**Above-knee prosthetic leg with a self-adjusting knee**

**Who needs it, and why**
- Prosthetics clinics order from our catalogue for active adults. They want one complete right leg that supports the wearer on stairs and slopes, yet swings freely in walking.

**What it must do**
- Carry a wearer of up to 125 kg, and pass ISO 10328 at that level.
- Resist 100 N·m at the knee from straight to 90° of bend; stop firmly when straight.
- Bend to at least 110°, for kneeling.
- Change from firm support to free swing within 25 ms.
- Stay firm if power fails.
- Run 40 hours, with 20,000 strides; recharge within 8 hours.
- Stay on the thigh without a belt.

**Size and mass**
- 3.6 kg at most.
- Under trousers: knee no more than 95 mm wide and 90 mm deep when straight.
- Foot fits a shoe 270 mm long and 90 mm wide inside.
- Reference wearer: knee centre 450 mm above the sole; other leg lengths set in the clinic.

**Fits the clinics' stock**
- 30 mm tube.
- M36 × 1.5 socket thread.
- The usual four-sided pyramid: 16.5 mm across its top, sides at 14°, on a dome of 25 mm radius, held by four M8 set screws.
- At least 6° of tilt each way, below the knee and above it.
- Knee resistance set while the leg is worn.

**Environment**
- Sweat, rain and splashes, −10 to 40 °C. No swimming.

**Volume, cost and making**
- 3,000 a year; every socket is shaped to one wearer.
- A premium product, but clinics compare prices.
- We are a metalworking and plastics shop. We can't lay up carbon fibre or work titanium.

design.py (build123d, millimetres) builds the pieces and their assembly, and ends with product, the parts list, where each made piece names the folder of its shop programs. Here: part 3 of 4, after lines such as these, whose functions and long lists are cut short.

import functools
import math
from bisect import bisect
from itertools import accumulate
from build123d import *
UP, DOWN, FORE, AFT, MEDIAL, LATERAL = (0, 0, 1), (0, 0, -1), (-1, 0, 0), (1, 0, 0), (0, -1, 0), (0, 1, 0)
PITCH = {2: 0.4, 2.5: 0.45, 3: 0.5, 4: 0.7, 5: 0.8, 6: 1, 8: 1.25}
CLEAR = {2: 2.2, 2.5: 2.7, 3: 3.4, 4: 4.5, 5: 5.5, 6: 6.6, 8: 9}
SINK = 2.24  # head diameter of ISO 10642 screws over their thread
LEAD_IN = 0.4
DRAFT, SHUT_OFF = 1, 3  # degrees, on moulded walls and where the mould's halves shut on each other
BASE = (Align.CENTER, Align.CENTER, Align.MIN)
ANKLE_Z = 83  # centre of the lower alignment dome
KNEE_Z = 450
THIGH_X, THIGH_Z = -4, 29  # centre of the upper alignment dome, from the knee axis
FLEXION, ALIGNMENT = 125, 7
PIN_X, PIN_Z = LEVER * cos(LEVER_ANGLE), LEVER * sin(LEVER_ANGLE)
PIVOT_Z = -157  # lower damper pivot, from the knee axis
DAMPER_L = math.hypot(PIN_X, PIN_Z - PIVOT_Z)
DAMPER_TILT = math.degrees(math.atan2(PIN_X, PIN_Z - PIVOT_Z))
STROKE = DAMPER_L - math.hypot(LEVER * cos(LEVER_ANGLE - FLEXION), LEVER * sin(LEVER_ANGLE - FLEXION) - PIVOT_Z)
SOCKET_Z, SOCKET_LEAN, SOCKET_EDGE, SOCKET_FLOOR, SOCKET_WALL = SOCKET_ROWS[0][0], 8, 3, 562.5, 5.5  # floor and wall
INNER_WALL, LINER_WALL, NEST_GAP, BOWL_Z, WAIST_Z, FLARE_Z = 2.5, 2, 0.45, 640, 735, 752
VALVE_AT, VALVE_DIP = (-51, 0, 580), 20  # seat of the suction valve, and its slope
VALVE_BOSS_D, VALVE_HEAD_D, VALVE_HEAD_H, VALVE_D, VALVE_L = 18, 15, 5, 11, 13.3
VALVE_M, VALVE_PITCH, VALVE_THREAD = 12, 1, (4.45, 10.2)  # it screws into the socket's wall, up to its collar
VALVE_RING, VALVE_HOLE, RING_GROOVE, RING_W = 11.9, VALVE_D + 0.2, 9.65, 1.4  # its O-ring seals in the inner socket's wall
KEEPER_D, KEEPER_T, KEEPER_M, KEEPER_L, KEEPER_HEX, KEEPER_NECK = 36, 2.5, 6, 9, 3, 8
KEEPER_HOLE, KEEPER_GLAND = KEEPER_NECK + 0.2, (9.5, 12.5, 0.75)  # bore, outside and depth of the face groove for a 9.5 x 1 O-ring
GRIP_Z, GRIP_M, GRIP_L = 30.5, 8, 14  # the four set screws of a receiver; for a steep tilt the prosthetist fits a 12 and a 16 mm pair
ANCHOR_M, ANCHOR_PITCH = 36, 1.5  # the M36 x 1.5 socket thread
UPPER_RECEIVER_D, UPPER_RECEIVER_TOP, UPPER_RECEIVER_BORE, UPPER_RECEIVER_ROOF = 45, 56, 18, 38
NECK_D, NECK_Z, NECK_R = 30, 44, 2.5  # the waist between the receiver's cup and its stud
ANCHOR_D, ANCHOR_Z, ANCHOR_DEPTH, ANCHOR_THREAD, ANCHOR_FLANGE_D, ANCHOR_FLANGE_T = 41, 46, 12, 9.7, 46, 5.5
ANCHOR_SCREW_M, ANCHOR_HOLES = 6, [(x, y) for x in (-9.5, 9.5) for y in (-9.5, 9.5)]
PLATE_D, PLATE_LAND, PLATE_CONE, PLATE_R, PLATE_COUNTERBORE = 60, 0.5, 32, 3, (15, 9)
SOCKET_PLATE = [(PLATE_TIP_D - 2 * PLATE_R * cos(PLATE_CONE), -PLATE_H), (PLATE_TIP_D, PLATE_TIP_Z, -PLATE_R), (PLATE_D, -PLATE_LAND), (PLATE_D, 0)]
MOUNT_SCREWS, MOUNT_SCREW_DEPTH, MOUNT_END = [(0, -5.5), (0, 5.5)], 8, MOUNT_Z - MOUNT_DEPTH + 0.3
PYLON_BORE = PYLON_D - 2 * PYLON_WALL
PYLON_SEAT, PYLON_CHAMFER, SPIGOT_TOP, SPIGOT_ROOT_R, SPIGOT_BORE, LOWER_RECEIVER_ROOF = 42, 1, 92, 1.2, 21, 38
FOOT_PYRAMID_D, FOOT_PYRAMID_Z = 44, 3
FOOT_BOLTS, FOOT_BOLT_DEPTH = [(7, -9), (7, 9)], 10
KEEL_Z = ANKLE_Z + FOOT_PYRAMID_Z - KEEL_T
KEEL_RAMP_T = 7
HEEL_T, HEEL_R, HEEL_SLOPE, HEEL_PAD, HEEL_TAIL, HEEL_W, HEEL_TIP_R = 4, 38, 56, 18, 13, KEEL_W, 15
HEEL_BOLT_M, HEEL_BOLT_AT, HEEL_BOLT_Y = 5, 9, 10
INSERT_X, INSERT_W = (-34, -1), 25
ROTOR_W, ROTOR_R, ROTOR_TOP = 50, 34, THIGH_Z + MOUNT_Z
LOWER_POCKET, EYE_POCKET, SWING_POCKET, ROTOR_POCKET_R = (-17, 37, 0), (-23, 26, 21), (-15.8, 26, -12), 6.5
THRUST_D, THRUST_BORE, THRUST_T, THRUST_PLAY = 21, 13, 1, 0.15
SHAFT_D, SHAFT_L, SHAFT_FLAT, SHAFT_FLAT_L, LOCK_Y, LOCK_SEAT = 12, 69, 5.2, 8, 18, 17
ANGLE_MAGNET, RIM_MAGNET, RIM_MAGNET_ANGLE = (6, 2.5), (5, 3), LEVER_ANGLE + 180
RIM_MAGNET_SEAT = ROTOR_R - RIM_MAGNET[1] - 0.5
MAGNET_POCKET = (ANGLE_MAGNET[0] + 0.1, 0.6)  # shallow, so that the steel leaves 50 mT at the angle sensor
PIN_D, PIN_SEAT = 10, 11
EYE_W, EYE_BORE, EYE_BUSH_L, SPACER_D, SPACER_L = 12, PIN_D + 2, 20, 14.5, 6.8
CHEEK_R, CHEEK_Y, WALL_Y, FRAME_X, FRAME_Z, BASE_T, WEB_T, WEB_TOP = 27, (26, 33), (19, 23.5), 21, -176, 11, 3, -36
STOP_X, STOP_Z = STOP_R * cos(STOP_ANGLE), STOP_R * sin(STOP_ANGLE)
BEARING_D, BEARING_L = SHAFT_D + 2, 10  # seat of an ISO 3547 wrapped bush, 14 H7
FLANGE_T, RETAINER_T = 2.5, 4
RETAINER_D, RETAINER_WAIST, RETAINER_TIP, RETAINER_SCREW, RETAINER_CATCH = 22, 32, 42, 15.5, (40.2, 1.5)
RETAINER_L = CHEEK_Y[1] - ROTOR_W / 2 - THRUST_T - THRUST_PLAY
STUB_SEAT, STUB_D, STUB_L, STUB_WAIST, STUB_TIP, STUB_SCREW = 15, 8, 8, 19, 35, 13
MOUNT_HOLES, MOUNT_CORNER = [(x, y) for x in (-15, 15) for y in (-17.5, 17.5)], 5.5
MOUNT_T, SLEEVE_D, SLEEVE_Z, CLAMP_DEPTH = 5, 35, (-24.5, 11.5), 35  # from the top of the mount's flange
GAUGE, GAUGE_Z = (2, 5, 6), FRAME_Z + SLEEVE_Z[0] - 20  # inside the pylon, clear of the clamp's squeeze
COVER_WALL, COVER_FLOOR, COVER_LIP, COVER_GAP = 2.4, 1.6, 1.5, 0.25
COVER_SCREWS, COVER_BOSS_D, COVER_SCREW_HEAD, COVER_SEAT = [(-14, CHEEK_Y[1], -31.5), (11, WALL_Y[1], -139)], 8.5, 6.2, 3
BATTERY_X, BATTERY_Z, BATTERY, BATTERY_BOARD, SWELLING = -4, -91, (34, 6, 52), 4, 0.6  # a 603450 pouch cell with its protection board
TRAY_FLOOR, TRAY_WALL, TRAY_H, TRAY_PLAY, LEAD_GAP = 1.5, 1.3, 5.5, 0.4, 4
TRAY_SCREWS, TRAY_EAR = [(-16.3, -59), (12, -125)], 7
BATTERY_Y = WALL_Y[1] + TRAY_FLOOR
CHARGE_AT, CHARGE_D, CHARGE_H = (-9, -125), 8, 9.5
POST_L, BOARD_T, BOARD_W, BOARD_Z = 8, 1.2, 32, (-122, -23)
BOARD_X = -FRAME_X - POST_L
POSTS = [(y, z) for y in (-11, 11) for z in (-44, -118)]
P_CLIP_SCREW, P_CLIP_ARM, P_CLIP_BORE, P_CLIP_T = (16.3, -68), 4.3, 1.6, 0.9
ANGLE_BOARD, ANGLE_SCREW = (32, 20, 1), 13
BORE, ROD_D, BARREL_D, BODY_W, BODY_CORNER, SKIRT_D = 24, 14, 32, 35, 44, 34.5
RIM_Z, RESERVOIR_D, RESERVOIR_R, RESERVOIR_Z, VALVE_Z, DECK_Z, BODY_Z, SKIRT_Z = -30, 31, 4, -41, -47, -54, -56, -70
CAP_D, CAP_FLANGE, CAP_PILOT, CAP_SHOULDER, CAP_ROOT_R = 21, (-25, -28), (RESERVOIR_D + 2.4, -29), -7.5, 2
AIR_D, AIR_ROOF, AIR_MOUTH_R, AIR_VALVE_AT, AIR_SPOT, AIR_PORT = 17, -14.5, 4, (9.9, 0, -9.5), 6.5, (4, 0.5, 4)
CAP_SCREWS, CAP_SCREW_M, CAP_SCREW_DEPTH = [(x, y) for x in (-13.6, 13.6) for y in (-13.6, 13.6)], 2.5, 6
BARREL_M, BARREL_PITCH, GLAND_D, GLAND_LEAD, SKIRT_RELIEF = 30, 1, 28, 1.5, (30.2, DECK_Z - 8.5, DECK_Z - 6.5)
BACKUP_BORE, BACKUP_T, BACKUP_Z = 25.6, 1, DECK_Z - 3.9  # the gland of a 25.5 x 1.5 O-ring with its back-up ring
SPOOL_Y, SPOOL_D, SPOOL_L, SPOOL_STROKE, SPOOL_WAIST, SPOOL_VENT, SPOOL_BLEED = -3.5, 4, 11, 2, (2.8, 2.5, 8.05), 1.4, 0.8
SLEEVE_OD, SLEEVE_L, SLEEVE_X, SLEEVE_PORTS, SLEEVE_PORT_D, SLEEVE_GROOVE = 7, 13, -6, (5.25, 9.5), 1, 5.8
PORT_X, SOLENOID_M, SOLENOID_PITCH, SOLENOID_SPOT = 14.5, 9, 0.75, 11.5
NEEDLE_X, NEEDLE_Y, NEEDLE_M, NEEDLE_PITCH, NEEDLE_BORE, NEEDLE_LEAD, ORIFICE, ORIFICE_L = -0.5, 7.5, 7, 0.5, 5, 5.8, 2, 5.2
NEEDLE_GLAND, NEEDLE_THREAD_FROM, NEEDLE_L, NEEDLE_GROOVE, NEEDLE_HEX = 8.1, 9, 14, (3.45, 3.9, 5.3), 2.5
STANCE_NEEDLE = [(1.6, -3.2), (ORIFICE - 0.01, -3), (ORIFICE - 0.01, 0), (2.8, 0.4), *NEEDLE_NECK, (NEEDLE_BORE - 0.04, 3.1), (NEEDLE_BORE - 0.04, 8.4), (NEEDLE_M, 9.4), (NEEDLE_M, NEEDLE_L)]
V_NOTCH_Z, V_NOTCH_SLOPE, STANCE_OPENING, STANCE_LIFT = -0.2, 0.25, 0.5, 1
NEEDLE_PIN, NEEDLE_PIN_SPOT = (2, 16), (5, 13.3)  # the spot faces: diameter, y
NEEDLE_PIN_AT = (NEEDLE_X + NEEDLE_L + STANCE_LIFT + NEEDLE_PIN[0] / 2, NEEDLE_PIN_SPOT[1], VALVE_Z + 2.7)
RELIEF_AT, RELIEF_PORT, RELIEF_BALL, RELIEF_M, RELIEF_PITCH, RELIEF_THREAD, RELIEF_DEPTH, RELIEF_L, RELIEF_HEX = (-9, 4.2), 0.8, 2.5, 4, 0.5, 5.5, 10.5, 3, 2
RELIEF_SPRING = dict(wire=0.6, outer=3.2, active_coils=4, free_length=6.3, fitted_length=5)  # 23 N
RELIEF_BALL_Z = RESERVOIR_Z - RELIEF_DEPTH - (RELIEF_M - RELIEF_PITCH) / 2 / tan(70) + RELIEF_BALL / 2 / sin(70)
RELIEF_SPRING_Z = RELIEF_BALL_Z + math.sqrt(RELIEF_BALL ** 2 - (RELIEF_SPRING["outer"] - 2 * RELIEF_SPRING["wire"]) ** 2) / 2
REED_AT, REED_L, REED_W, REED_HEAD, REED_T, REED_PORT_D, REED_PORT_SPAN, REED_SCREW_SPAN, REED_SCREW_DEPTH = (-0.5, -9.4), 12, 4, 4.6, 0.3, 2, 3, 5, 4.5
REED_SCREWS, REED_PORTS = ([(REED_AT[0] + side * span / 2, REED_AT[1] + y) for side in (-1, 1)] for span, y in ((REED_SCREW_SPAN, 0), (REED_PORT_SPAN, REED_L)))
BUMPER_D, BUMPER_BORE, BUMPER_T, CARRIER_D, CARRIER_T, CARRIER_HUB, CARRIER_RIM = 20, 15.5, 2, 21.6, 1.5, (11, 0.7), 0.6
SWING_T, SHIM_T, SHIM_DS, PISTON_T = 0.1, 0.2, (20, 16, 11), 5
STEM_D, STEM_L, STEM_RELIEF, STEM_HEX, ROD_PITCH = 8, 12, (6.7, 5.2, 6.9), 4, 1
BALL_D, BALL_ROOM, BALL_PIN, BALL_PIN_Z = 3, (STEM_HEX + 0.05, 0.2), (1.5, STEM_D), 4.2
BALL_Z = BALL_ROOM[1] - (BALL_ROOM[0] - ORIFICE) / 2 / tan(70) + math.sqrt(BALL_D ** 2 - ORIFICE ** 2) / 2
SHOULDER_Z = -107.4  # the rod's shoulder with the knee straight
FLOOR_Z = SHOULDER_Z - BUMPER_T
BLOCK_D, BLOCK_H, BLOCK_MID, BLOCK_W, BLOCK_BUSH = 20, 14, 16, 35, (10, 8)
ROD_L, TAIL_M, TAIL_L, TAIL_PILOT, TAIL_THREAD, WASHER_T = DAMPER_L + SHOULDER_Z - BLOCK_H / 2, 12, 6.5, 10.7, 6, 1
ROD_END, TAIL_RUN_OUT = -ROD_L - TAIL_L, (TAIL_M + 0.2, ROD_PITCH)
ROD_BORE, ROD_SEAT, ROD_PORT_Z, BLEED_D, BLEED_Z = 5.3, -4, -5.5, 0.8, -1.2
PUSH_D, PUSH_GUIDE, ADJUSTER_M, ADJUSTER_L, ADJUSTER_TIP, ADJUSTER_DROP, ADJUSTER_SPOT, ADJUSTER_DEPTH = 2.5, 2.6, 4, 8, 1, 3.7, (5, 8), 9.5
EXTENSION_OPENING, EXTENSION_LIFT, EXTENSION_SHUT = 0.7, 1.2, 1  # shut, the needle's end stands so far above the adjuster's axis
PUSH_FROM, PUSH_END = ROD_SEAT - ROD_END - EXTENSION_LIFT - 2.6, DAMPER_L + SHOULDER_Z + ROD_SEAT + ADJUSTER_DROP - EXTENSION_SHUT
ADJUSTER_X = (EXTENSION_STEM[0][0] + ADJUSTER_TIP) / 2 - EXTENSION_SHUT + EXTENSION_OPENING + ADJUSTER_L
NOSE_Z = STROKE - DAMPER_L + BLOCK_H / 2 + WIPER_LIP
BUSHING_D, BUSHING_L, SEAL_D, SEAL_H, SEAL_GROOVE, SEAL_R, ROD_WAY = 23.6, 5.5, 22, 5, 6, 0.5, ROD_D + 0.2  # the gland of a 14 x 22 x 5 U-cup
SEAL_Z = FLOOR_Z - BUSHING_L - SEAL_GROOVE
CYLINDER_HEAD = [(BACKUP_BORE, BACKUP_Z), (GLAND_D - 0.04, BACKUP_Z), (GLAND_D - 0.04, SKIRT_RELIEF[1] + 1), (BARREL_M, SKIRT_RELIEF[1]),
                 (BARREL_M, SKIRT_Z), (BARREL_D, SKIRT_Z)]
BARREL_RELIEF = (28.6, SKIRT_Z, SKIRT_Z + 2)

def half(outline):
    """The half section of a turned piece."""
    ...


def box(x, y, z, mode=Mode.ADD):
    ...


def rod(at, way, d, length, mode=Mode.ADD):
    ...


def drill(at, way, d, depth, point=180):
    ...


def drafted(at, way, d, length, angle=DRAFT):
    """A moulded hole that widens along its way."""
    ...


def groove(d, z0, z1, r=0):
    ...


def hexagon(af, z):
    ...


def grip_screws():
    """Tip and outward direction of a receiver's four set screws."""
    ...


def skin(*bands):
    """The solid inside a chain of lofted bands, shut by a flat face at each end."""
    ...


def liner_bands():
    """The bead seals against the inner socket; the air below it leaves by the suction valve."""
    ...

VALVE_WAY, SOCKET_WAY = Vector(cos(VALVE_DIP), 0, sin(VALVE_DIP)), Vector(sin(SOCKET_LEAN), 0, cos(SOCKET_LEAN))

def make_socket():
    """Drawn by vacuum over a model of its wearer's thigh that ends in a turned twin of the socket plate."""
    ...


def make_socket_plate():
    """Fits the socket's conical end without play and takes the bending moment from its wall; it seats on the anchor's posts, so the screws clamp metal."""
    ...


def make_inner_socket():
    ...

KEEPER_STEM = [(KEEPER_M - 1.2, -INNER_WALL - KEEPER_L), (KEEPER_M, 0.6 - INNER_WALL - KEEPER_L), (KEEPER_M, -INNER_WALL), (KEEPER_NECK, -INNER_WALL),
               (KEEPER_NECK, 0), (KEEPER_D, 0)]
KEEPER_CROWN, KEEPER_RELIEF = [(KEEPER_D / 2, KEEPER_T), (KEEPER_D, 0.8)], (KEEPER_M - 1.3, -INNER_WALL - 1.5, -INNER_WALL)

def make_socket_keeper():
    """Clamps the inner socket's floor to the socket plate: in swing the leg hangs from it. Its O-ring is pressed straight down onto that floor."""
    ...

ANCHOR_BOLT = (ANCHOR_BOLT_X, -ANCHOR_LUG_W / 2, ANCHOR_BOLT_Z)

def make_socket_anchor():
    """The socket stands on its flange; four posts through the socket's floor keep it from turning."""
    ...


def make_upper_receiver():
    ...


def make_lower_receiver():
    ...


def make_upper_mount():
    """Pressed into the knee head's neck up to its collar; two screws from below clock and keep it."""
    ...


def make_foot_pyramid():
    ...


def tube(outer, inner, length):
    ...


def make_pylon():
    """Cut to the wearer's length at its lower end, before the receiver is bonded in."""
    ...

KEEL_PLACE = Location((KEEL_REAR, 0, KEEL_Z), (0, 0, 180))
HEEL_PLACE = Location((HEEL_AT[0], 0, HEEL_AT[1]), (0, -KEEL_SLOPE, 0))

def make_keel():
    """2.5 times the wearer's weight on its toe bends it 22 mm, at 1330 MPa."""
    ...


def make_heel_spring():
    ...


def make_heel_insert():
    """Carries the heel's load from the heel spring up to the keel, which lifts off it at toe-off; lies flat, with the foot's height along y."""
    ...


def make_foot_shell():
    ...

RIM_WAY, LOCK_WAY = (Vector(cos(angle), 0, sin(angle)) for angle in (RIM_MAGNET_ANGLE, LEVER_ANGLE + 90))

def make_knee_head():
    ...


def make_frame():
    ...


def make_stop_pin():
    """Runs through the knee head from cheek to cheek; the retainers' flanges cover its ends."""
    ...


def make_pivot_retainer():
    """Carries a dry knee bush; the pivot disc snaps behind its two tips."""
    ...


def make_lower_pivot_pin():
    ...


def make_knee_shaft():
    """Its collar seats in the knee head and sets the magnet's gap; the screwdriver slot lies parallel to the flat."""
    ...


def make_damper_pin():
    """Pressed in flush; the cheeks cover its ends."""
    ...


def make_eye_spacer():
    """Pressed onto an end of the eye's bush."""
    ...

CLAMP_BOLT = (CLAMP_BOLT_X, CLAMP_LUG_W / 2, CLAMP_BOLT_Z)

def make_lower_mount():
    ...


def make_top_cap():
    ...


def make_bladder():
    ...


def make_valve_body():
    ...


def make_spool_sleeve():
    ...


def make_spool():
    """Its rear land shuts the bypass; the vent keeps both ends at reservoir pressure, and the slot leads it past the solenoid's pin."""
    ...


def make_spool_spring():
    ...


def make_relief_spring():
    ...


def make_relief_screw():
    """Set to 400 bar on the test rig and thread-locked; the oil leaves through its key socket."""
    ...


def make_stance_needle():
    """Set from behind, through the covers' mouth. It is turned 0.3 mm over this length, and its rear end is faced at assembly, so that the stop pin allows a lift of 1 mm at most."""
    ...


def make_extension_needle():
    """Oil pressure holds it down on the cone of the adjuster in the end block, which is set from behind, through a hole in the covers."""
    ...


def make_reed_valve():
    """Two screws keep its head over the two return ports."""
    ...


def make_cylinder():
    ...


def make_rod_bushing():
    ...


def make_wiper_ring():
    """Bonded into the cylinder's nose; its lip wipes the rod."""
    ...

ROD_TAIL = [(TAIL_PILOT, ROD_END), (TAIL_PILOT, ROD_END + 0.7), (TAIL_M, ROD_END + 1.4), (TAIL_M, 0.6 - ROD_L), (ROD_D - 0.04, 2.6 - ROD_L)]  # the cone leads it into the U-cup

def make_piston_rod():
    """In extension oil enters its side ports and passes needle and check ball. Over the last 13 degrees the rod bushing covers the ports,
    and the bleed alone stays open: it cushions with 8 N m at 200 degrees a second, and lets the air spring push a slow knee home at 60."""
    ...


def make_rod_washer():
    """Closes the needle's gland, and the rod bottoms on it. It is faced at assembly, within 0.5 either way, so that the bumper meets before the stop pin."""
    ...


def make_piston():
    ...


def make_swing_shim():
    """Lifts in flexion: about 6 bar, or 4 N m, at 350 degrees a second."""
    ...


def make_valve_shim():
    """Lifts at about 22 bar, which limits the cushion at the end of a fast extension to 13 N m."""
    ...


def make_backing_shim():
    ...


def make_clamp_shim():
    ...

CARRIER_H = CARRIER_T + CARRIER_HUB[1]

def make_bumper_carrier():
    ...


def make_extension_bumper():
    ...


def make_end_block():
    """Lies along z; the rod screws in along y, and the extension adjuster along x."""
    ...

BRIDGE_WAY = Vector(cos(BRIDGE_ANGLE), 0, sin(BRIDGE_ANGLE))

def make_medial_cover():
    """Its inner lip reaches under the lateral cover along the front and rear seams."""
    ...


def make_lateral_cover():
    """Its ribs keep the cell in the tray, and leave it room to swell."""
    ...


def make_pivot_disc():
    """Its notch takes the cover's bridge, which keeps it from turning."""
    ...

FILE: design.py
def make_battery_tray():
    """Origin under the middle of the battery, on the frame's wall. The cup below it holds the charging socket."""
    w, h, rise = BATTERY[0] + 2 * TRAY_PLAY, BATTERY[2] + 2 * TRAY_PLAY, TRAY_H - TRAY_FLOOR
    cup, seat, base = (CHARGE_AT[0] - BATTERY_X, BATTERY_Z - CHARGE_AT[1]), CHARGE_D + COVER_GAP, Plane((0, 0, 0), x_dir=AFT, z_dir=LATERAL)
    ears = [(x - BATTERY_X, BATTERY_Z - z) for x, z in TRAY_SCREWS]
    with BuildPart() as tray:
        with BuildSketch(base):
            RectangleRounded(w + 2 * TRAY_WALL, h + 2 * TRAY_WALL, TRAY_WALL + TRAY_PLAY)
            with Locations(cup):
                Circle(seat / 2 + TRAY_WALL)
        extrude(amount=TRAY_H, taper=DRAFT)
        with BuildSketch(base):
            for x, y in [*ears, cup]:
                SlotCenterPoint((x, y / 2), (x, y), TRAY_EAR)
            with Locations(*ears):
                Circle(CLEAR[3] / 2, mode=Mode.SUBTRACT)
        extrude(amount=TRAY_FLOOR)
        with BuildSketch(base.offset(TRAY_FLOOR)):
            RectangleRounded(w, h, 2 * TRAY_PLAY)
        extrude(amount=rise, taper=-DRAFT, mode=Mode.SUBTRACT)
        fillet(tray.edges(Select.LAST).group_by(Axis.Y)[0], TRAY_PLAY)
        drafted(base.from_local_coords((*cup, TRAY_FLOOR)), LATERAL, seat, rise)
        with BuildSketch(base.offset(TRAY_FLOOR)):
            with Locations(cup, (cup[0], (BATTERY[2] - BATTERY_BOARD) / 2)):
                Rectangle(w / 2, LEAD_GAP, align=(Align.MAX, Align.CENTER))
        extrude(amount=rise, taper=-DRAFT, mode=Mode.SUBTRACT)
    return tray.part


def make_main_board():
    """Its y runs up the shin from the knee axis, its x toward the medial side."""
    with BuildPart() as board:
        with BuildSketch():
            with Locations((0, sum(BOARD_Z) / 2)):
                RectangleRounded(BOARD_W, BOARD_Z[1] - BOARD_Z[0], 3)
            with Locations(*POSTS):
                Circle(CLEAR[2.5] / 2, mode=Mode.SUBTRACT)
        extrude(amount=BOARD_T)
    return board.part


def make_encoder_board():
    with BuildPart() as board:
        with BuildSketch():
            RectangleRounded(*ANGLE_BOARD[:2], 3)
            with Locations((-ANGLE_SCREW, 0), (ANGLE_SCREW, 0)):
                Circle(CLEAR[2] / 2, mode=Mode.SUBTRACT)
        extrude(amount=ANGLE_BOARD[2])
    return board.part


# ================================================================ bought parts
CAP_HEAD = {2: (3.8, 1.5), 2.5: (4.5, 2), 5: (8.5, 4)}  # ISO 4762: head diameter, key
BUTTON_HEAD = {2.5: (4.7, 1.5), 3: (5.7, 2), 4: (7.6, 2.5), 5: (9.5, 3), 8: (14, 5)}  # ISO 7380


def shank(m, length):
    tip = min(0.12 * m, 0.6)
    return [(0, -length), (m - 2 * tip, -length), (m, tip - length)]


def screw(outline, key, depth):
    with BuildPart() as piece:
        revolve(half(outline), Axis.Z)
        extrude(hexagon(key, outline[-1][1]), -depth, mode=Mode.SUBTRACT)
    return piece.part


def cap_screw(m, length):
    d, key = CAP_HEAD[m]
    return screw([*shank(m, length), (m, 0), (d, 0), (d, 0.9 * m), (d - 0.16 * m, m), (0, m)], key, 0.55 * m)


def button_screw(m, length):
    d, key = BUTTON_HEAD[m]
    return screw([*shank(m, length), (m, 0), (d, 0), (d, 0.08 * m), (1.3 * key, 0.55 * m, -0.6 * d), (0, 0.55 * m)], key, 0.33 * m)


def countersunk_screw(m, length):
    return screw([*shank(m, length), (m, (1 - SINK) * m / 2), (SINK * m, 0), (0, 0)], 0.6 * m, 0.44 * m)


def set_screw(m, length):
    return screw([*shank(m, length), (m, 0), (0, 0)], m / 2, 0.39 * length)


def make_extension_adjuster():
    return screw([(0, -ADJUSTER_L), (ADJUSTER_TIP, -ADJUSTER_L), (ADJUSTER_M, (ADJUSTER_M - ADJUSTER_TIP) / 2 - ADJUSTER_L), (ADJUSTER_M, 0), (0, 0)], ADJUSTER_M / 2, 2.5)


def nut(m, af, height):
    with BuildPart() as piece:
        extrude(hexagon(af, 0), height)
        drill((0, 0, 0), UP, m, height)
    return piece.part


def o_ring(bore, cord):
    with BuildPart() as piece:
        Torus((bore + cord) / 2, cord / 2)
    return piece.part


def magnet(d, height):
    with BuildPart() as piece:
        Cylinder(d / 2, height, align=BASE)
        chamfer(piece.edges().filter_by(GeomType.CIRCLE), 0.2)
    return piece.part


def dowel(d, length):
    with BuildPart() as pin:
        Cylinder(d / 2, length, align=BASE)
        chamfer(pin.edges().filter_by(GeomType.CIRCLE), d / 10)
    return pin.part


def ball(d):
    with BuildPart() as piece:
        Sphere(d / 2)
    return piece.part


def spring_pin(d, length):
    with BuildPart() as pin:
        rod((0, 0, 0), DOWN, d, length)
        chamfer(pin.edges().filter_by(GeomType.CIRCLE), 0.45, d / 10)
        drill((0, 0, 0), DOWN, 0.6 * d, length)
        box((-0.06 * d, 0.06 * d), (-d, 0), (-length, 0), Mode.SUBTRACT)
    return pin.part


def wrapped_bush(bore, length):
    with BuildPart() as bush:
        add(tube(bore + 2, bore, length))
        chamfer(bush.edges().filter_by(GeomType.CIRCLE), 0.25)
    return bush.part


def make_reed_screw():
    return screw([*shank(2, 4), (2, 0), (4, 0), (4, 0.7), (2.4, 1.6, -2), (0, 1.6)], 1.3, 0.95)


def make_rod_seal():
    mid = (ROD_D + SEAL_D) / 2
    with BuildPart() as seal:
        revolve(half([(mid, 2.75), (mid - 1.6, SEAL_H), (ROD_D + 1, SEAL_H), (ROD_D - 0.1, 4.1), (ROD_D + 0.4, 2), (ROD_D + 0.3, 0),
                      (SEAL_D - 0.5, 0), (SEAL_D - 0.4, 2), (SEAL_D, 4.1), (SEAL_D - 1, SEAL_H), (mid + 1.6, SEAL_H)]), Axis.Z)
    return seal.part


SOLENOID_NOSE, SOLENOID_D, SOLENOID_L, SOLENOID_RING = PORT_X + SLEEVE_X, 13, 15, 7.2


def make_solenoid():
    """Origin on the collar's face; the nose points along +z."""
    with BuildPart() as solenoid:
        revolve(half([(0, -SOLENOID_L), (SOLENOID_D, -SOLENOID_L), (SOLENOID_D, -3.2), (11, -3.2), (11, 0), (SOLENOID_M, 0), (SOLENOID_M, 3.6), (SLEEVE_OD - 0.1, 3.6),
                      (SLEEVE_OD - 0.1, SOLENOID_NOSE - 0.1), (2.1, SOLENOID_NOSE - 0.1), (2.1, -4), (6.1, -4), (6.1, -14), (0, -14)]), Axis.Z)
        groove(5.45, SOLENOID_RING - 0.7, SOLENOID_RING + 0.7)
    return solenoid.part


def make_solenoid_plunger():
    with BuildPart() as plunger:
        revolve(half([(0, -14), (6, -14), (6, -4 - SPOOL_STROKE), (2, -4 - SPOOL_STROKE), (2, SOLENOID_NOSE), (0, SOLENOID_NOSE)]), Axis.Z)
    return plunger.part


def make_air_valve():
    with BuildPart() as valve:
        revolve(half([*shank(4, 3.2), (4, 0), (6, 0), (6, 1), (4.5, 1), (4.5, 4.2), (0, 4.2)]), Axis.Z)
        extrude(hexagon(5, 1), 1.6)
        drill((0, 0, 4.2), DOWN, 1.5, 1.5)
    return valve.part


def make_liner():
    """A stock sleeve, in the shape that it takes in wear, and trimmed to the brim."""
    with BuildPart() as liner:
        add(skin(*liner_bands()))
    return liner.part


def make_suction_valve():
    with BuildPart() as valve:
        Cylinder(VALVE_HEAD_D / 2, VALVE_HEAD_H - 1, align=BASE)
        fillet(valve.edges().sort_by(Axis.Z)[-1], 1.5)
        Cylinder(VALVE_HEAD_D / 4, VALVE_HEAD_H + 1, align=BASE)
        for d, length in zip((VALVE_BOSS_D, VALVE_M, VALVE_D), (*VALVE_THREAD, VALVE_L)):
            rod((0, 0, 0), DOWN, d, length)
        drill((0, 0, -VALVE_L), UP, 6, VALVE_L - 2)
        groove(RING_GROOVE, -VALVE_RING - RING_W / 2, RING_W / 2 - VALVE_RING)
    return valve.part


def make_strain_gauge():
    """Origin on the pylon's axis; it lies against the bore."""
    with BuildPart() as gauge:
        Cylinder(PYLON_BORE / 2, GAUGE[2])
        with Locations((PYLON_BORE / 2, 0)):
            Box(2 * GAUGE[0], *GAUGE[1:], mode=Mode.INTERSECT)
    return gauge.part


P_CLIP_EYE = (P_CLIP_ARM, 0, P_CLIP_BORE / 2 + P_CLIP_T)


def make_p_clip():
    start = Vector(P_CLIP_EYE) + (0, -2.5, 0)
    with BuildPart() as clip:
        box((-2.7, P_CLIP_ARM), (-2.5, 2.5), (0, 2 * P_CLIP_T))
        rod(start, LATERAL, P_CLIP_BORE + 2 * P_CLIP_T, 5)
        drill(start, LATERAL, P_CLIP_BORE, 5)
        drill((0, 0, 0), UP, CLEAR[2.5], 2 * P_CLIP_T)
    return clip.part


def make_battery():
    """The taped protection board lies at its lower end."""
    w, t, h = BATTERY[0] / 2, BATTERY[1], BATTERY[2] / 2
    with BuildPart() as battery:
        box((-w, w), (0, t), (BATTERY_BOARD - h, h))
        fillet(battery.edges().filter_by(Axis.Z), 0.3 * t)
        box((1 - w, w - 1), (0.1 * t, 0.9 * t), (-h, BATTERY_BOARD - h))
    return battery.part


def make_charging_socket():
    """A centre pad and a ring, potted flush round a magnet."""
    with BuildPart() as socket:
        Cylinder(CHARGE_D / 2, CHARGE_H, align=BASE)
        chamfer(socket.edges().sort_by(Axis.Z)[-1], LEAD_IN)
        add(Pos(0, 0, CHARGE_H - 0.3) * tube(4, 2.5, 1), mode=Mode.SUBTRACT)
    return socket.part


# ================================================================ assembly
def facing(at, way, x_dir=None):
    """The place of a piece whose z points that way."""
    return Location(Plane(at, x_dir=x_dir, z_dir=way))


def point(place, *local):
    return [round(v, 3) for v in (place * Pos(*local)).position]


def direction(place, local):
    return [round(v, 6) for v in (place * Pos(*local)).position - place.position]


def copies(name, *numbers):
    return [f"{name}-{n}" for n in numbers]


def put(names, way=None, travel=40, **more):
    step = {"put": [names] if isinstance(names, str) else names, **more}
    return {**step, "from": list(way), "travel": travel} if way is not None else step


if __name__ == "__main__":
    SIDES = (-1, 1)
    ankle, knee = Pos(0, 0, ANKLE_Z), Pos(0, 0, KNEE_Z)
    thigh, mount = knee * Pos(THIGH_X, 0, THIGH_Z), knee * Pos(0, 0, FRAME_Z)
    damper = knee * Location((PIN_X, 0, PIN_Z), (0, DAMPER_TILT, 0))
    shoulder = damper * Pos(0, 0, SHOULDER_Z)
    piston = shoulder * Pos(0, 0, CARRIER_H + SWING_T)
    sleeve, solenoid = (damper * facing((x, SPOOL_Y, VALVE_Z), AFT, UP) for x in (SLEEVE_X, -PORT_X))
    needles = [damper * facing((NEEDLE_X + STANCE_OPENING, NEEDLE_Y, VALVE_Z), AFT), shoulder * facing((0, 0, ROD_SEAT - EXTENSION_OPENING), DOWN)]
    cheeks = [knee * facing((0, s * CHEEK_Y[1], 0), (0, s, 0), (-s, 0, 0)) for s in SIDES]
    stubs = [knee * facing((0, s * WALL_Y[1], PIVOT_Z), (0, s, 0), UP) for s in SIDES]
    board = knee * facing((BOARD_X, 0, 0), FORE, MEDIAL)
    battery = knee * Pos(BATTERY_X, BATTERY_Y, BATTERY_Z)
    p_clip = knee * facing((-FRAME_X, *P_CLIP_SCREW), FORE, MEDIAL)
    relief, block = damper * Pos(*RELIEF_AT, RELIEF_SPRING_Z), damper * facing((0, 0, -DAMPER_L), MEDIAL, AFT)
    adjuster = block * facing((ADJUSTER_X, -ADJUSTER_DROP, 0), AFT)
    charging = knee * facing((CHARGE_AT[0], BATTERY_Y, CHARGE_AT[1]), LATERAL, AFT)
    grips = [dome * facing(tip + way * GRIP_L, way) for dome in (ankle, thigh) for tip, way in grip_screws()]
    retainer, stub, disc = make_pivot_retainer(), make_lower_pivot_pin(), make_pivot_disc()

    assembly = Compound(children=[
        KEEL_PLACE * make_keel(),  # Keel-1
        HEEL_PLACE * make_heel_spring(),  # Heel spring-1
        facing((0, INSERT_W / 2, 0), MEDIAL, AFT) * make_heel_insert(),  # Heel insert-1
        *[HEEL_PLACE * Pos(HEEL_BOLT_AT, s * HEEL_BOLT_Y, HEEL_T + KEEL_RAMP_T) * button_screw(HEEL_BOLT_M, 20) for s in SIDES],  # Heel bolt
        *[HEEL_PLACE * facing((HEEL_BOLT_AT, s * HEEL_BOLT_Y, 0), DOWN) * nut(HEEL_BOLT_M, 8, 4.7) for s in SIDES],  # Heel nut, thread lock
        ankle * make_foot_pyramid(),  # Foot pyramid-1
        *[facing((x, y, KEEL_Z), DOWN) * button_screw(8, 16) for x, y in FOOT_BOLTS],  # Foot bolt, thread lock
        Location() * make_foot_shell(),  # Foot shell-1
        ankle * make_lower_receiver(),  # Lower receiver-1
        *[place * set_screw(GRIP_M, GRIP_L) for place in grips],  # Alignment screw, thread lock
        ankle * Pos(0, 0, PYLON_SEAT) * make_pylon(),  # Pylon-1
        mount * make_lower_mount(),  # Lower mount-1
        mount * facing(CLAMP_BOLT, LATERAL) * cap_screw(5, 16),  # Pinch bolt, thread lock-1
        *[knee * Pos(0, 0, GAUGE_Z) * Rot(0, 0, a) * make_strain_gauge() for a in (180, 0)],  # Strain gauge
        *[mount * facing((x, y, -MOUNT_T), DOWN) * cap_screw(5, 12) for x, y in MOUNT_HOLES],  # Base screw, thread lock
        knee * make_frame(),  # Frame-1
        knee * facing((STOP_X, 0, STOP_Z), LATERAL) * make_stop_pin(),  # Stop pin-1
        *[place * retainer for place in cheeks],  # Pivot retainer
        *[place * Pos(0, 0, -RETAINER_L) * wrapped_bush(SHAFT_D, BEARING_L) for place in cheeks],  # Knee bush
        *[place * stub for place in stubs],  # Lower pivot pin
        *[place * Pos(0, s * RETAINER_SCREW, RETAINER_T) * button_screw(4, 10) for place in cheeks for s in SIDES],  # Retainer screw, thread lock
        *[place * Pos(0, s * STUB_SCREW, FLANGE_T) * button_screw(4, 8) for place in stubs for s in SIDES],  # Pivot pin screw, thread lock
        knee * make_knee_head(),  # Knee head-1
        knee * facing((0, 0, 0), LATERAL, -RIM_WAY) * make_knee_shaft(),  # Knee shaft-1
        knee * facing(LOCK_WAY * (SHAFT_FLAT + 10) + (0, LOCK_Y, 0), LOCK_WAY) * set_screw(5, 10),  # Shaft set screw, thread lock-1
        *[knee * facing((0, s * ROTOR_W / 2, 0), (0, s, 0)) * tube(THRUST_D, THRUST_BORE, THRUST_T) for s in SIDES],  # Thrust washer
        knee * facing((0, SHAFT_L / 2 - MAGNET_POCKET[1], 0), LATERAL) * magnet(*ANGLE_MAGNET),  # Encoder magnet-1
        knee * facing(RIM_WAY * RIM_MAGNET_SEAT, RIM_WAY) * magnet(*RIM_MAGNET),  # Extension magnet-1
        knee * facing((PIN_X, 0, PIN_Z), LATERAL) * make_damper_pin(),  # Damper pin-1
        *[damper * facing((0, s * EYE_W / 2, 0), (0, s, 0)) * make_eye_spacer() for s in SIDES],  # Eye spacer
        thigh * make_upper_mount(),  # Upper mount-1
        *[knee * facing((THIGH_X + x, y, EYE_POCKET[2]), DOWN) * cap_screw(5, 16) for x, y in MOUNT_SCREWS],  # Mount screw, thread lock
        damper * make_top_cap(),  # Top cap-1
        damper * facing((0, -EYE_BUSH_L / 2, 0), LATERAL) * wrapped_bush(PIN_D, EYE_BUSH_L),  # Eye bush-1
        damper * facing(AIR_VALVE_AT, AFT) * make_air_valve(),  # Air charging valve-1
        *[damper * Pos(x, y, CAP_FLANGE[0]) * button_screw(CAP_SCREW_M, 8) for x, y in CAP_SCREWS],  # Cap screw, thread lock
        damper * make_bladder(),  # Bladder-1
        damper * make_valve_body(),  # Valve body-1
        sleeve * make_spool_sleeve(),  # Spool sleeve-1
        sleeve * make_spool(),  # Spool-1
        sleeve * Pos(0, 0, SPOOL_L) * make_spool_spring(),  # Spool spring-1
        solenoid * make_solenoid(),  # Solenoid-1
        solenoid * make_solenoid_plunger(),  # Solenoid plunger-1
        solenoid * Pos(0, 0, SOLENOID_RING) * o_ring(5.5, 1),  # Solenoid O-ring-1
        needles[0] * make_stance_needle(),  # Stance needle-1
        needles[1] * make_extension_needle(),  # Extension needle-1
        damper * facing(NEEDLE_PIN_AT, LATERAL, UP) * spring_pin(*NEEDLE_PIN),  # Needle stop pin-1
        adjuster * make_extension_adjuster(),  # Extension adjuster, thread lock-1
        shoulder * Pos(0, 0, ROD_END + 1.3) * o_ring(PUSH_D, 1.8),  # Stem O-ring-1
        shoulder * Pos(0, 0, ROD_END - WASHER_T) * make_rod_washer(),  # Rod washer-1
        damper * Pos(*RELIEF_AT, RELIEF_BALL_Z) * ball(RELIEF_BALL),  # Relief ball-1
        relief * make_relief_spring(),  # Relief spring-1
        relief * Pos(0, 0, RELIEF_SPRING["fitted_length"]) * make_relief_screw(),  # Relief screw-1
        shoulder * Pos(0, 0, BALL_Z) * ball(BALL_D),  # Check ball-1
        shoulder * facing((-STEM_D / 2, 0, BALL_PIN_Z), AFT) * dowel(*BALL_PIN),  # Ball stop pin-1
        needles[0] * Pos(0, 0, sum(NEEDLE_GROOVE[1:]) / 2) * o_ring(3.5, 1),  # Needle O-ring-1
        damper * facing((*REED_AT, DECK_Z), DOWN, LATERAL) * make_reed_valve(),  # Reed valve-1
        *[damper * facing((x, y, DECK_Z - REED_T), DOWN) * make_reed_screw() for x, y in REED_SCREWS],  # Reed screw, thread lock
        damper * make_cylinder(),  # Cylinder-1
        damper * Pos(0, 0, BACKUP_Z + BACKUP_T + 0.75) * o_ring(25.5, 1.5),  # Cylinder O-ring-1
        damper * Pos(0, 0, BACKUP_Z) * tube(GLAND_D, BACKUP_BORE, BACKUP_T),  # Back-up ring-1
        damper * Pos(0, 0, FLOOR_Z - BUSHING_L) * make_rod_bushing(),  # Rod bushing-1
        damper * Pos(0, 0, SEAL_Z) * make_rod_seal(),  # Rod seal-1
        damper * Pos(0, 0, NOSE_Z) * make_wiper_ring(),  # Wiper ring-1
        shoulder * make_piston_rod(),  # Piston rod-1
        shoulder * Pos(0, 0, -BUMPER_T) * make_extension_bumper(),  # Extension bumper-1
        shoulder * make_bumper_carrier(),  # Bumper carrier-1
        piston * Pos(0, 0, -SWING_T) * make_swing_shim(),  # Swing shim-1
        piston * Pos(0, 0, PISTON_T) * make_valve_shim(),  # Valve shim-1
        piston * make_piston(),  # Piston-1
        piston * Pos(0, 0, PISTON_T / 2) * o_ring(21.5, 1.5),  # Piston ring-1
        piston * Pos(0, 0, PISTON_T + SHIM_T) * make_backing_shim(),  # Backing shim-1
        piston * Pos(0, 0, PISTON_T + 2 * SHIM_T) * make_clamp_shim(),  # Clamp shim-1
        piston * Pos(0, 0, PISTON_T + 3 * SHIM_T) * nut(STEM_D, 13, 4),  # Piston nut, thread lock-1
        block * make_end_block(),  # End block-1
        *[knee * facing((0, s * BLOCK_W / 2, PIVOT_Z), (0, -s, 0)) * wrapped_bush(STUB_D, BLOCK_BUSH[1]) for s in SIDES],  # Block bush
        board * make_main_board(),  # Main board-1
        *[knee * facing((-FRAME_X, y, z), FORE) * tube(5, CLEAR[2.5], POST_L) for y, z in POSTS],  # Board post
        *[knee * facing((BOARD_X - BOARD_T, y, z), FORE) * cap_screw(2.5, 12) for y, z in POSTS],  # Board screw, thread lock
        p_clip * make_p_clip(),  # Cable clip-1
        p_clip * Pos(0, 0, 2 * P_CLIP_T) * cap_screw(2.5, 5),  # Clip screw, thread lock-1
        cheeks[1] * Pos(0, 0, RETAINER_T) * make_encoder_board(),  # Encoder board-1
        *[cheeks[1] * Pos(s * ANGLE_SCREW, 0, RETAINER_T + ANGLE_BOARD[2]) * cap_screw(2, 4) for s in SIDES],  # Encoder screw, thread lock
        battery * Pos(0, -TRAY_FLOOR, 0) * make_battery_tray(),  # Battery tray-1
        *[knee * facing((x, BATTERY_Y, z), LATERAL) * button_screw(3, 6) for x, z in TRAY_SCREWS],  # Tray screw, thread lock
        charging * make_charging_socket(),  # Charging socket-1
        battery * make_battery(),  # Battery-1
        knee * make_medial_cover(),  # Medial cover-1
        knee * make_lateral_cover(),  # Lateral cover-1
        *[knee * facing((x, s * (y + COVER_SEAT), z), (0, s, 0)) * button_screw(3, 8) for s in SIDES for x, y, z in COVER_SCREWS],  # Cover screw, thread lock
        *[knee * facing((0, s * CHEEK_Y[1], 0), (0, s, 0), BRIDGE_WAY) * disc for s in SIDES],  # Pivot disc
        thigh * make_upper_receiver(),  # Upper receiver-1
        thigh * Pos(0, 0, ANCHOR_Z) * make_socket_anchor(),  # Socket anchor-1
        thigh * Pos(0, 0, ANCHOR_Z) * facing(ANCHOR_BOLT, MEDIAL) * cap_screw(5, 16),  # Pinch bolt, thread lock-2
        Location() * make_socket(),  # Socket-1
        Pos(THIGH_X, 0, SOCKET_FLOOR) * make_socket_plate(),  # Socket plate-1
        *[Pos(THIGH_X + x, y, SOCKET_FLOOR - PLATE_COUNTERBORE[1]) * countersunk_screw(ANCHOR_SCREW_M, 16) for x, y in ANCHOR_HOLES],  # Anchor screw, thread lock
        Location() * make_inner_socket(),  # Inner socket-1
        Pos(THIGH_X, 0, SOCKET_FLOOR + INNER_WALL) * make_socket_keeper(),  # Socket keeper-1
        Location() * make_liner(),  # Liner-1
        facing(VALVE_AT, -VALVE_WAY) * make_suction_valve(),  # Suction valve-1
        facing(VALVE_AT, VALVE_WAY) * Pos(0, 0, VALVE_RING) * o_ring(9.5, 1),  # Suction O-ring-1
        Pos(THIGH_X, 0, SOCKET_FLOOR + INNER_WALL + KEEPER_GLAND[2] / 2) * o_ring(9.5, 1),  # Suction O-ring-2
    ])

    def made(folder, material, finish, **more):
        return {"folder": folder, "material": material, "finish": finish, **more}

    def bought(name, material=None, finish=None, grams=None, **more):
        return {k: v for k, v in {"bought": name, "material": material, "finish": finish, "grams": grams, **more}.items() if v is not None}

    def thread(male, d, pitch, start, end):
        start, end = (list(p) if isinstance(p, tuple) else [0, 0, p] for p in (start, end))
        return {"male": male, "d": d, "pitch": pitch, "from": start, "to": end}

    def fits(*features):
        return {"features": [{"at": list(at), "size": size} for at, size in features]}

    def shin(*at):
        return point(knee, *at)

    def lead(on, at, out, row=UP):
        return {"on": on, "by": "lead", "at": at, "out": out, "row": row, "pitch": 0.9}

    def tape(x, y, z, along):
        return {"by": "tape", "on": "Frame-1", "at": shin(x, y, z), "along": along}

    def harness(name, ref, unit, holds, way, size, wires, after="Battery-1", cover="twisted"):
        """Twisted wires from a unit to a socket of the main board, pin to pin."""
        return {"name": name, "after": after, "ends": {"unit": unit, "main": {"board": "Main board-1", "ref": ref}},
                "holds": {f"hold {k}": hold for k, hold in enumerate(holds, 1)}, "runs": [{"via": ["unit", *way, "main"], "cover": cover}],
                "wires": [[net, f"unit.{k}", f"main.{k}", f"{size} {colour}", amps] for k, (net, colour, amps) in enumerate(wires, 1)]}

    ALLOY, HARD, STRIP = "aluminium 7075-T6", "stainless steel 420", "stainless spring steel 301"
    # Here both pyramids and the lower receiver are of 420 stainless, tempered to 850 MPa of yield, and the others of 7075
    LEAF = "alloy steel 42CrMo4"  # tempered to 49 HRC, 1450 MPa of yield
    BLUE, SILVER, BRIGHT = "#1d2250 paint", "aluminium", "stainless steel"
    SOLENOID = "wet-pin tubular push solenoid 3.7 V 2 W, 13 x 15, M9x0.75 nose, stroke 2, 0.8 N rising to 3 N, with leads"
    d_up, d_down, d_fore, d_aft = (direction(damper, way) for way in (UP, DOWN, FORE, AFT))
    grip_names = [f"{level} screw {side}" for level in ("lower", "upper") for side in ("rear", "lateral", "front", "medial")]
    stance_turns = [360 * (end - STANCE_OPENING) / NEEDLE_PITCH for end in (0, STANCE_LIFT)]
    extension_lift = [round(end - EXTENSION_OPENING, 2) for end in (0, EXTENSION_LIFT)]
    ball_lift = round(BALL_PIN_Z - BALL_PIN[0] / 2 - BALL_D / 2 - BALL_Z, 2)
    flexure_x = -FOOT_PYRAMID_D / 2 - 1
    BACK_OFF = 1170  # turn of an alignment screw that frees the full tilt; the opposite screw then follows in past 0, and each can be taken right out
    # "turn" is only the play of loosened screws: toe-out is set by turning the pylon in its clamp, and the upper receiver in the anchor
    tilts = {"tilt": [-ALIGNMENT, ALIGNMENT], "lean": [-ALIGNMENT, ALIGNMENT], "turn": [-3, 3]}

    product = {
        "name": "Transfemoral prosthetic leg with a processor-controlled hydraulic knee",
        "yearly": 3000,  # knee, adapters and foot are series goods; each socket is formed for one wearer
        "pieces": {
            "Keel": made("keel", LEAF, "black paint"),
            "Heel spring": made("heel_spring", LEAF, "black paint"),
            "Heel insert": made("heel_insert", "rubber", "dark grey rubber"),  # solid polyurethane of 95 Shore A
            "Foot pyramid": made("foot_pyramid", HARD, BRIGHT),
            "Foot shell": made("foot_shell", "silicone", "#d39a66 plastic", inside="#6b4a22 plastic"),
            "Lower receiver": made("lower_receiver", HARD, BRIGHT),
            "Pylon": made("pylon", ALLOY, SILVER),
            "Lower mount": made("lower_mount", ALLOY, SILVER),
            "Frame": made("frame", ALLOY, SILVER),
            "Pivot retainer": made("pivot_retainer", ALLOY, SILVER),
            "Lower pivot pin": made("lower_pivot_pin", HARD, BRIGHT),
            "Stop pin": made("stop_pin", HARD, BRIGHT),
            "Knee head": made("knee_head", ALLOY, SILVER),
            "Knee shaft": made("knee_shaft", HARD, BRIGHT),
            "Damper pin": made("damper_pin", HARD, BRIGHT),
            "Eye spacer": made("eye_spacer", "acetal (POM)", "black plastic"),
            "Upper mount": made("upper_mount", HARD, BRIGHT),
            "Top cap": made("top_cap", ALLOY, SILVER),
            "Bladder": made("bladder", "rubber NBR", "black rubber"),
            "Valve body": made("valve_body", ALLOY, "black anodised", threads=[
                thread(False, BARREL_M, BARREL_PITCH, SKIRT_Z, SKIRT_RELIEF[1]),
                thread(False, NEEDLE_M, NEEDLE_PITCH, (BODY_W / 2, NEEDLE_Y, VALVE_Z), (NEEDLE_X + NEEDLE_THREAD_FROM, NEEDLE_Y, VALVE_Z)),
                thread(False, RELIEF_M, RELIEF_PITCH, (*RELIEF_AT, RESERVOIR_Z), (*RELIEF_AT, RESERVOIR_Z - RELIEF_THREAD))]),
            "Relief spring": made("relief_spring", "spring steel", "bright steel"),
            "Relief screw": made("relief_screw", "stainless steel 303", BRIGHT, threads=[thread(True, RELIEF_M, RELIEF_PITCH, 0, RELIEF_L)]),
            "Spool sleeve": made("spool_sleeve", HARD, BRIGHT),
            "Spool": made("spool", HARD, BRIGHT),
            "Spool spring": made("spool_spring", "stainless steel 304", BRIGHT),
            "Stance needle": made("stance_needle", "stainless steel 303", BRIGHT, threads=[thread(True, NEEDLE_M, NEEDLE_PITCH, STANCE_NEEDLE[-3][1], NEEDLE_L)]),
            "Extension needle": made("extension_needle", HARD, BRIGHT),
            "Rod washer": made("rod_washer", "stainless steel 303", BRIGHT),
            "Reed valve": made("reed_valve", STRIP, BRIGHT),
            # The threads of cylinder, solenoid, socket keeper and the rod's tail take thread lock.
            "Cylinder": made("cylinder", ALLOY, "black anodised", threads=[thread(True, BARREL_M, BARREL_PITCH, CYLINDER_HEAD[2][1], BARREL_RELIEF[2])]),
            "Rod bushing": made("rod_bushing", "phosphor bronze", "bronze"),
            "Wiper ring": made("wiper_ring", "rubber NBR", "black rubber"),
            "Piston rod": made("piston_rod", HARD, BRIGHT, threads=[thread(True, STEM_D, ROD_PITCH, STEM_L, STEM_RELIEF[2]), thread(True, TAIL_M, ROD_PITCH, ROD_TAIL[1][1], -ROD_L)]),
            "Extension bumper": made("extension_bumper", "rubber NBR", "black rubber"),
            "Bumper carrier": made("bumper_carrier", ALLOY, SILVER),
            "Swing shim": made("swing_shim", STRIP, BRIGHT),
            "Valve shim": made("valve_shim", STRIP, BRIGHT),
            "Backing shim": made("backing_shim", STRIP, BRIGHT),
            "Clamp shim": made("clamp_shim", STRIP, BRIGHT),
            "Piston": made("piston", "phosphor bronze", "bronze"),
            "End block": made("end_block", ALLOY, SILVER, threads=[thread(False, TAIL_M, ROD_PITCH, *((0, BLOCK_H / 2 - depth, 0) for depth in (TAIL_RUN_OUT[1], TAIL_THREAD)))]),
            "Main board": made("main_board", "FR4", "green"),  # both boards are lacquered against sweat and splashes
            "Encoder board": made("encoder_board", "FR4", "green"),
            "Battery tray": made("battery_tray", "PA6", "black plastic"),
            "Medial cover": made("medial_cover", "PA6", BLUE),
            "Lateral cover": made("lateral_cover", "PA6", BLUE),
            "Pivot disc": made("pivot_disc", "PA6", BLUE),
            "Upper receiver": made("upper_receiver", ALLOY, SILVER, threads=[thread(True, ANCHOR_M, ANCHOR_PITCH, UPPER_RECEIVER_TOP, NECK_Z + NECK_R)]),
            "Socket anchor": made("socket_anchor", ALLOY, SILVER, threads=[thread(False, ANCHOR_M, ANCHOR_PITCH, 0, ANCHOR_THREAD)]),
            "Socket": made("socket", "PP", "#1b1c1c plastic", threads=[thread(False, VALVE_M, VALVE_PITCH, *(tuple(VALVE_WAY * z + VALVE_AT) for z in VALVE_THREAD))]),
            "Socket plate": made("socket_plate", ALLOY, SILVER, threads=[thread(False, KEEPER_M, PITCH[KEEPER_M], 0, SOCKET_PLATE[0][1])]),
            "Socket keeper": made("socket_keeper", ALLOY, SILVER, threads=[thread(True, KEEPER_M, PITCH[KEEPER_M], KEEPER_STEM[0][1], KEEPER_RELIEF[1])]),
            "Inner socket": made("inner_socket", "LDPE", "white plastic"),
            "Liner": bought("transfemoral seal-in liner, silicone 2 mm, stock size 30", "silicone", "#1f2426 plastic", 187),
            "Heel bolt": bought("ISO7380 M5x20"),
            "Heel nut, thread lock": bought("ISO4032 M5"),
            "Foot bolt, thread lock": bought("ISO7380 M8x16"),
            "Alignment screw, thread lock": bought("ISO4026 M8x14", finish="zinc steel"),
            "Pinch bolt, thread lock": bought("ISO4762 M5x16", finish=BRIGHT),
            "Base screw, thread lock": bought("ISO4762 M5x12"),
            "Retainer screw, thread lock": bought("ISO7380 M4x10"),
            "Pivot pin screw, thread lock": bought("ISO7380 M4x8"),
            "Shaft set screw, thread lock": bought("ISO4026 M5x10"),
            "Mount screw, thread lock": bought("ISO4762 M5x16", finish=BRIGHT),
            "Anchor screw, thread lock": bought("ISO10642 M6x16", finish=BRIGHT),
            "Cap screw, thread lock": bought("ISO7380 M2.5x8"),
            "Reed screw, thread lock": bought("ISO7045 M2x4"),
            "Piston nut, thread lock": bought("ISO4035 M8x1"),
            "Board screw, thread lock": bought("ISO4762 M2.5x12"),
            "Encoder screw, thread lock": bought("ISO4762 M2x4"),
            "Tray screw, thread lock": bought("ISO7380 M3x6"),
            "Cover screw, thread lock": bought("ISO7380 M3x8", finish="blackened steel"),
            "Needle stop pin": bought("slotted spring pin ISO 8752 2 x 16, heavy duty, 2.82 kN", "spring steel", "oiled spring steel", 0.24),
            "Ball stop pin": bought("ISO2338 1.5x8"),
            "Check ball": bought("BALL 3"),
            "Relief ball": bought("BALL 2.5"),
            "Extension adjuster, thread lock": bought("cone-point set screw ISO 4027 M4 x 8, 45H, with nylon patch", "alloy steel", "zinc steel", 0.5,
                                                      threads=[thread(True, ADJUSTER_M, PITCH[ADJUSTER_M], 0, 1.5 - ADJUSTER_L)]),
            # The O-rings are NBR; those of cylinder and stem 90 Shore A, for 400 bar.
            "Solenoid O-ring": bought("ORING 5.5x1"),
            "Needle O-ring": bought("ORING 3.5x1"),
            "Stem O-ring": bought("ORING 2.5x1.8"),
            "Cylinder O-ring": bought("ORING 25.5x1.5"),
            "Back-up ring": bought("back-up ring 25.6 x 28 x 1", "PTFE", "white plastic", 0.2),
            "Suction O-ring": bought("ORING 9.5x1"),
            "Piston ring": bought("ORING 21.5x1.5"),
            "Encoder magnet": bought("MAGNET 6x2.5"),
            "Extension magnet": bought("MAGNET 5x3"),
            "Knee bush": bought("wrapped composite bush 12 x 14 x 10", "bronze strip with sintered bronze and PTFE lining", "bronze", 3.3),
            "Thrust washer": bought("ptfe washer 13 x 21 x 1", "PTFE", "white plastic", 0.5),
            "Eye bush": bought("wrapped composite bush 10 x 12 x 20", "mild steel strip with sintered bronze and PTFE lining", "tin-plated steel", 5.2),
            "Block bush": bought("wrapped composite bush 8 x 10 x 8", "mild steel strip with sintered bronze and PTFE lining", "tin-plated steel", 1.7),
            "Rod seal": bought("hydraulic rod seal 14 x 22 x 5, polyurethane u-cup, 400 bar", "polyurethane 93 shore a", "blue", 1.1),
            "Cable clip": bought("nylon P-clip for a 1.6 mm lead, M2.5", "PA6", "white plastic", 0.1),
            "Clip screw, thread lock": bought("ISO4762 M2.5x5"),
            "Board post": bought("round spacer M2.5 x 8, bore 2.7, outside 5, nylon", "PA6", "white plastic", 0.13),
            "Solenoid": bought(SOLENOID, "steel", "zinc steel", 11, threads=[thread(True, SOLENOID_M, SOLENOID_PITCH, 0, 3.6)]),
            "Solenoid plunger": bought(SOLENOID, "steel", "bright steel", 2),
            "Air charging valve": bought("miniature air charging valve M4x0.5 with sealing collar, 30 bar", "brass", "nickel", 1, threads=[thread(True, 4, 0.5, 0, -3.2)]),
            "Suction valve": bought("one-way expulsion valve for suction sockets, M12x1, with release button", "ABS", "black plastic", 3,
                                    threads=[thread(True, VALVE_M, VALVE_PITCH, *(-z for z in VALVE_THREAD))]),
            "Strain gauge": bought("potted strain gauge full bridge 1000 ohm, 3.3 V, four leads", "polyimide in epoxy", "#b5651d plastic", 0.1),
            "Battery": bought("lithium pouch cell 603450, 3.7 V, 1.2 Ah, 6 x 34 x 52, with protection circuit, thermistor and three leads", "lithium-ion cell in foil", SILVER, 23),
            "Charging socket": bought("sealed magnetic charging socket, 2 poles, 5 V 1 A, 8 mm, with leads", "PBT with gold-plated pads", "black plastic", 1.5),
        },
        "bodies": {
            "foot": ["Keel-1", "Heel spring-1", "Heel insert-1", "Foot pyramid-1", "Foot shell-1"],
            "shin": ["Lower receiver-1", "Pylon-1", "Lower mount-1", "Pinch bolt, thread lock-1", "Frame-1", "Stop pin-1", "Main board-1", "Encoder board-1", "Battery tray-1",
                     "Charging socket-1", "Battery-1", "Medial cover-1", "Lateral cover-1", "Cable clip-1", "Clip screw, thread lock-1",
                     *(c for name in ("Strain gauge", "Pivot retainer", "Knee bush", "Lower pivot pin", "Encoder screw, thread lock", "Tray screw, thread lock", "Pivot disc")
                       for c in copies(name, 1, 2)),
                     *(c for name in ("Base screw, thread lock", "Retainer screw, thread lock", "Pivot pin screw, thread lock", "Board post", "Board screw, thread lock",
                                      "Cover screw, thread lock") for c in copies(name, 1, 2, 3, 4))],
            "knee head": ["Knee head-1", "Knee shaft-1", "Shaft set screw, thread lock-1", "Encoder magnet-1", "Extension magnet-1", "Damper pin-1", "Upper mount-1",
                          *copies("Thrust washer", 1, 2), *copies("Mount screw, thread lock", 1, 2)],
            "socket": ["Upper receiver-1", "Socket anchor-1", "Pinch bolt, thread lock-2", "Socket-1", "Socket plate-1", "Inner socket-1", "Socket keeper-1", "Liner-1", "Suction valve-1",
                       *copies("Suction O-ring", 1, 2), *copies("Anchor screw, thread lock", 1, 2, 3, 4)],
            "damper rod": ["Piston rod-1", "Extension bumper-1", "Bumper carrier-1", "Piston-1", "Piston ring-1", "Backing shim-1", "Clamp shim-1", "Piston nut, thread lock-1",
                           "End block-1", "Swing shim-1", "Valve shim-1", "Stem O-ring-1", "Rod washer-1", "Ball stop pin-1", *copies("Block bush", 1, 2)],
            "damper body": ["Top cap-1", "Eye bush-1", "Air charging valve-1", "Bladder-1", "Valve body-1", "Spool sleeve-1", "Spool spring-1", "Solenoid-1", "Solenoid O-ring-1",
                            "Reed valve-1", "Relief spring-1", "Relief screw-1", "Cylinder-1", "Cylinder O-ring-1", "Back-up ring-1", "Rod bushing-1", "Rod seal-1", "Wiper ring-1",
                            "Needle stop pin-1", *copies("Eye spacer", 1, 2), *copies("Reed screw, thread lock", 1, 2), *copies("Cap screw, thread lock", 1, 2, 3, 4)],
            "check ball": ["Check ball-1"],
            "relief ball": ["Relief ball-1"],
            "plunger": ["Solenoid plunger-1"],
            "spool": ["Spool-1"],
            "stance needle": ["Stance needle-1", "Needle O-ring-1"],
            "extension adjuster": ["Extension adjuster, thread lock-1"],
            "extension needle": ["Extension needle-1"],
            **{name: [f"Alignment screw, thread lock-{k + 1}"] for k, name in enumerate(grip_names)},
        },
        "joins": [
            ["Heel insert-1", "Heel spring-1", "glue"], ["Foot shell-1", "Heel spring-1", "snap"],
            ["Lower receiver-1", "Pylon-1", "glue"], ["Lower mount-1", "Pylon-1", "clamp"],
            *(join for n in (1, 2) for join in (
                [f"Strain gauge-{n}", "Pylon-1", "glue"], [f"Knee bush-{n}", f"Pivot retainer-{n}", "press"], [f"Pivot disc-{n}", f"Pivot retainer-{n}", "snap"],
                [f"Block bush-{n}", "End block-1", "press"], [f"Eye spacer-{n}", "Eye bush-1", "press"])),
            ["Eye bush-1", "Top cap-1", "press"], ["Damper pin-1", "Knee head-1", "press"], ["Upper mount-1", "Knee head-1", "press"], ["Stop pin-1", "Frame-1", "press"],
            ["Encoder magnet-1", "Knee shaft-1", "glue"], ["Extension magnet-1", "Knee head-1", "glue"],
            ["Spool sleeve-1", "Valve body-1", "press"], ["Rod bushing-1", "Cylinder-1", "press"], ["Wiper ring-1", "Cylinder-1", "glue"],
            ["Needle stop pin-1", "Valve body-1", "press"], ["Extension bumper-1", "Bumper carrier-1", "glue"], ["Charging socket-1", "Battery tray-1", "glue"],
            ["Battery-1", "Battery tray-1", "glue"],  # by stretch-release tape
            ["Socket anchor-1", "Upper receiver-1", "clamp"],
            ["Liner-1", "Socket keeper-1", "rests"], ["Liner-1", "Inner socket-1", "rests"],  # in wear, suction below its bead holds it
        ],

        "joints": [
            {"name": "lower alignment", "type": "ball", "on": "foot", "moves": "shin", "at": point(ankle, 0, 0, 0), "axis": UP, "range": tilts,
             "after": {name: BACK_OFF for name in grip_names[:4]}, "holds_by": ["Alignment screw, thread lock-1", "Foot pyramid-1"]},
            # Air pressure behind the bladder pushes the rod out with 77 N, or 1.4 N m, and keeps the hanging shin straight.
            {"name": "knee", "type": "hinge", "on": "shin", "moves": "knee head", "at": point(knee, 0, 0, 0), "axis": LATERAL, "range": [0, FLEXION], "holds_by": "load"},
            {"name": "upper alignment", "type": "ball", "on": "knee head", "moves": "socket", "at": point(thigh, 0, 0, 0), "axis": UP, "range": tilts,
             "after": {name: BACK_OFF for name in grip_names[4:]}, "holds_by": ["Alignment screw, thread lock-5", "Upper mount-1"]},
            {"name": "damper swing", "type": "hinge", "on": "shin", "moves": "damper rod", "at": point(knee, 0, 0, PIVOT_Z), "axis": LATERAL},
            {"name": "damper stroke", "type": "slide", "on": "damper rod", "moves": "damper body", "at": point(shoulder, 0, 0, 0), "axis": d_down, "range": [0, round(STROKE, 2)]},
            {"name": "solenoid", "type": "slide", "on": "damper body", "moves": "plunger", "at": point(solenoid, 0, 0, 0), "axis": d_aft, "range": [0, SPOOL_STROKE]},
            {"name": "spool", "type": "slide", "on": "damper body", "moves": "spool", "at": point(sleeve, 0, 0, 5), "axis": d_aft, "range": [0, SPOOL_STROKE]},
            {"name": "stance needle", "type": "screw", "on": "damper body", "moves": "stance needle", "at": point(needles[0], 0, 0, 10), "axis": d_aft,
             "pitch": NEEDLE_PITCH, "range": stance_turns, "holds_by": ["Needle O-ring-1", "Valve body-1"]},
            {"name": "extension adjuster", "type": "screw", "on": "damper rod", "moves": "extension adjuster", "at": point(adjuster, 0, 0, -3), "axis": d_aft,
             "pitch": PITCH[ADJUSTER_M], "range": [round(360 * end / PITCH[ADJUSTER_M]) for end in extension_lift]},  # the needle stays in if it is taken out
            {"name": "extension needle", "type": "slide", "on": "damper rod", "moves": "extension needle", "at": point(needles[1], 0, 0, PUSH_FROM), "axis": d_down, "range": extension_lift},
            {"name": "relief valve", "type": "slide", "on": "damper body", "moves": "relief ball", "at": point(damper, *RELIEF_AT, RELIEF_BALL_Z), "axis": d_up, "range": [0, 0.3],
             "holds_by": "load"},
            {"name": "check ball", "type": "slide", "on": "damper rod", "moves": "check ball", "at": point(shoulder, 0, 0, BALL_Z), "axis": d_up, "range": [0, ball_lift], "holds_by": "load"},
            *({"name": name, "type": "screw", "on": "shin" if name.startswith("lower") else "socket", "moves": name, "at": point(place, 0, 0, -4),
               "axis": direction(place, UP), "pitch": PITCH[GRIP_M], "range": [0, BACK_OFF]} for name, place in zip(grip_names, grips)),
        ],
        "loops": [{"between": ["damper body", "knee head"], "at": point(damper, 0, 0, 0), "axis": LATERAL}],
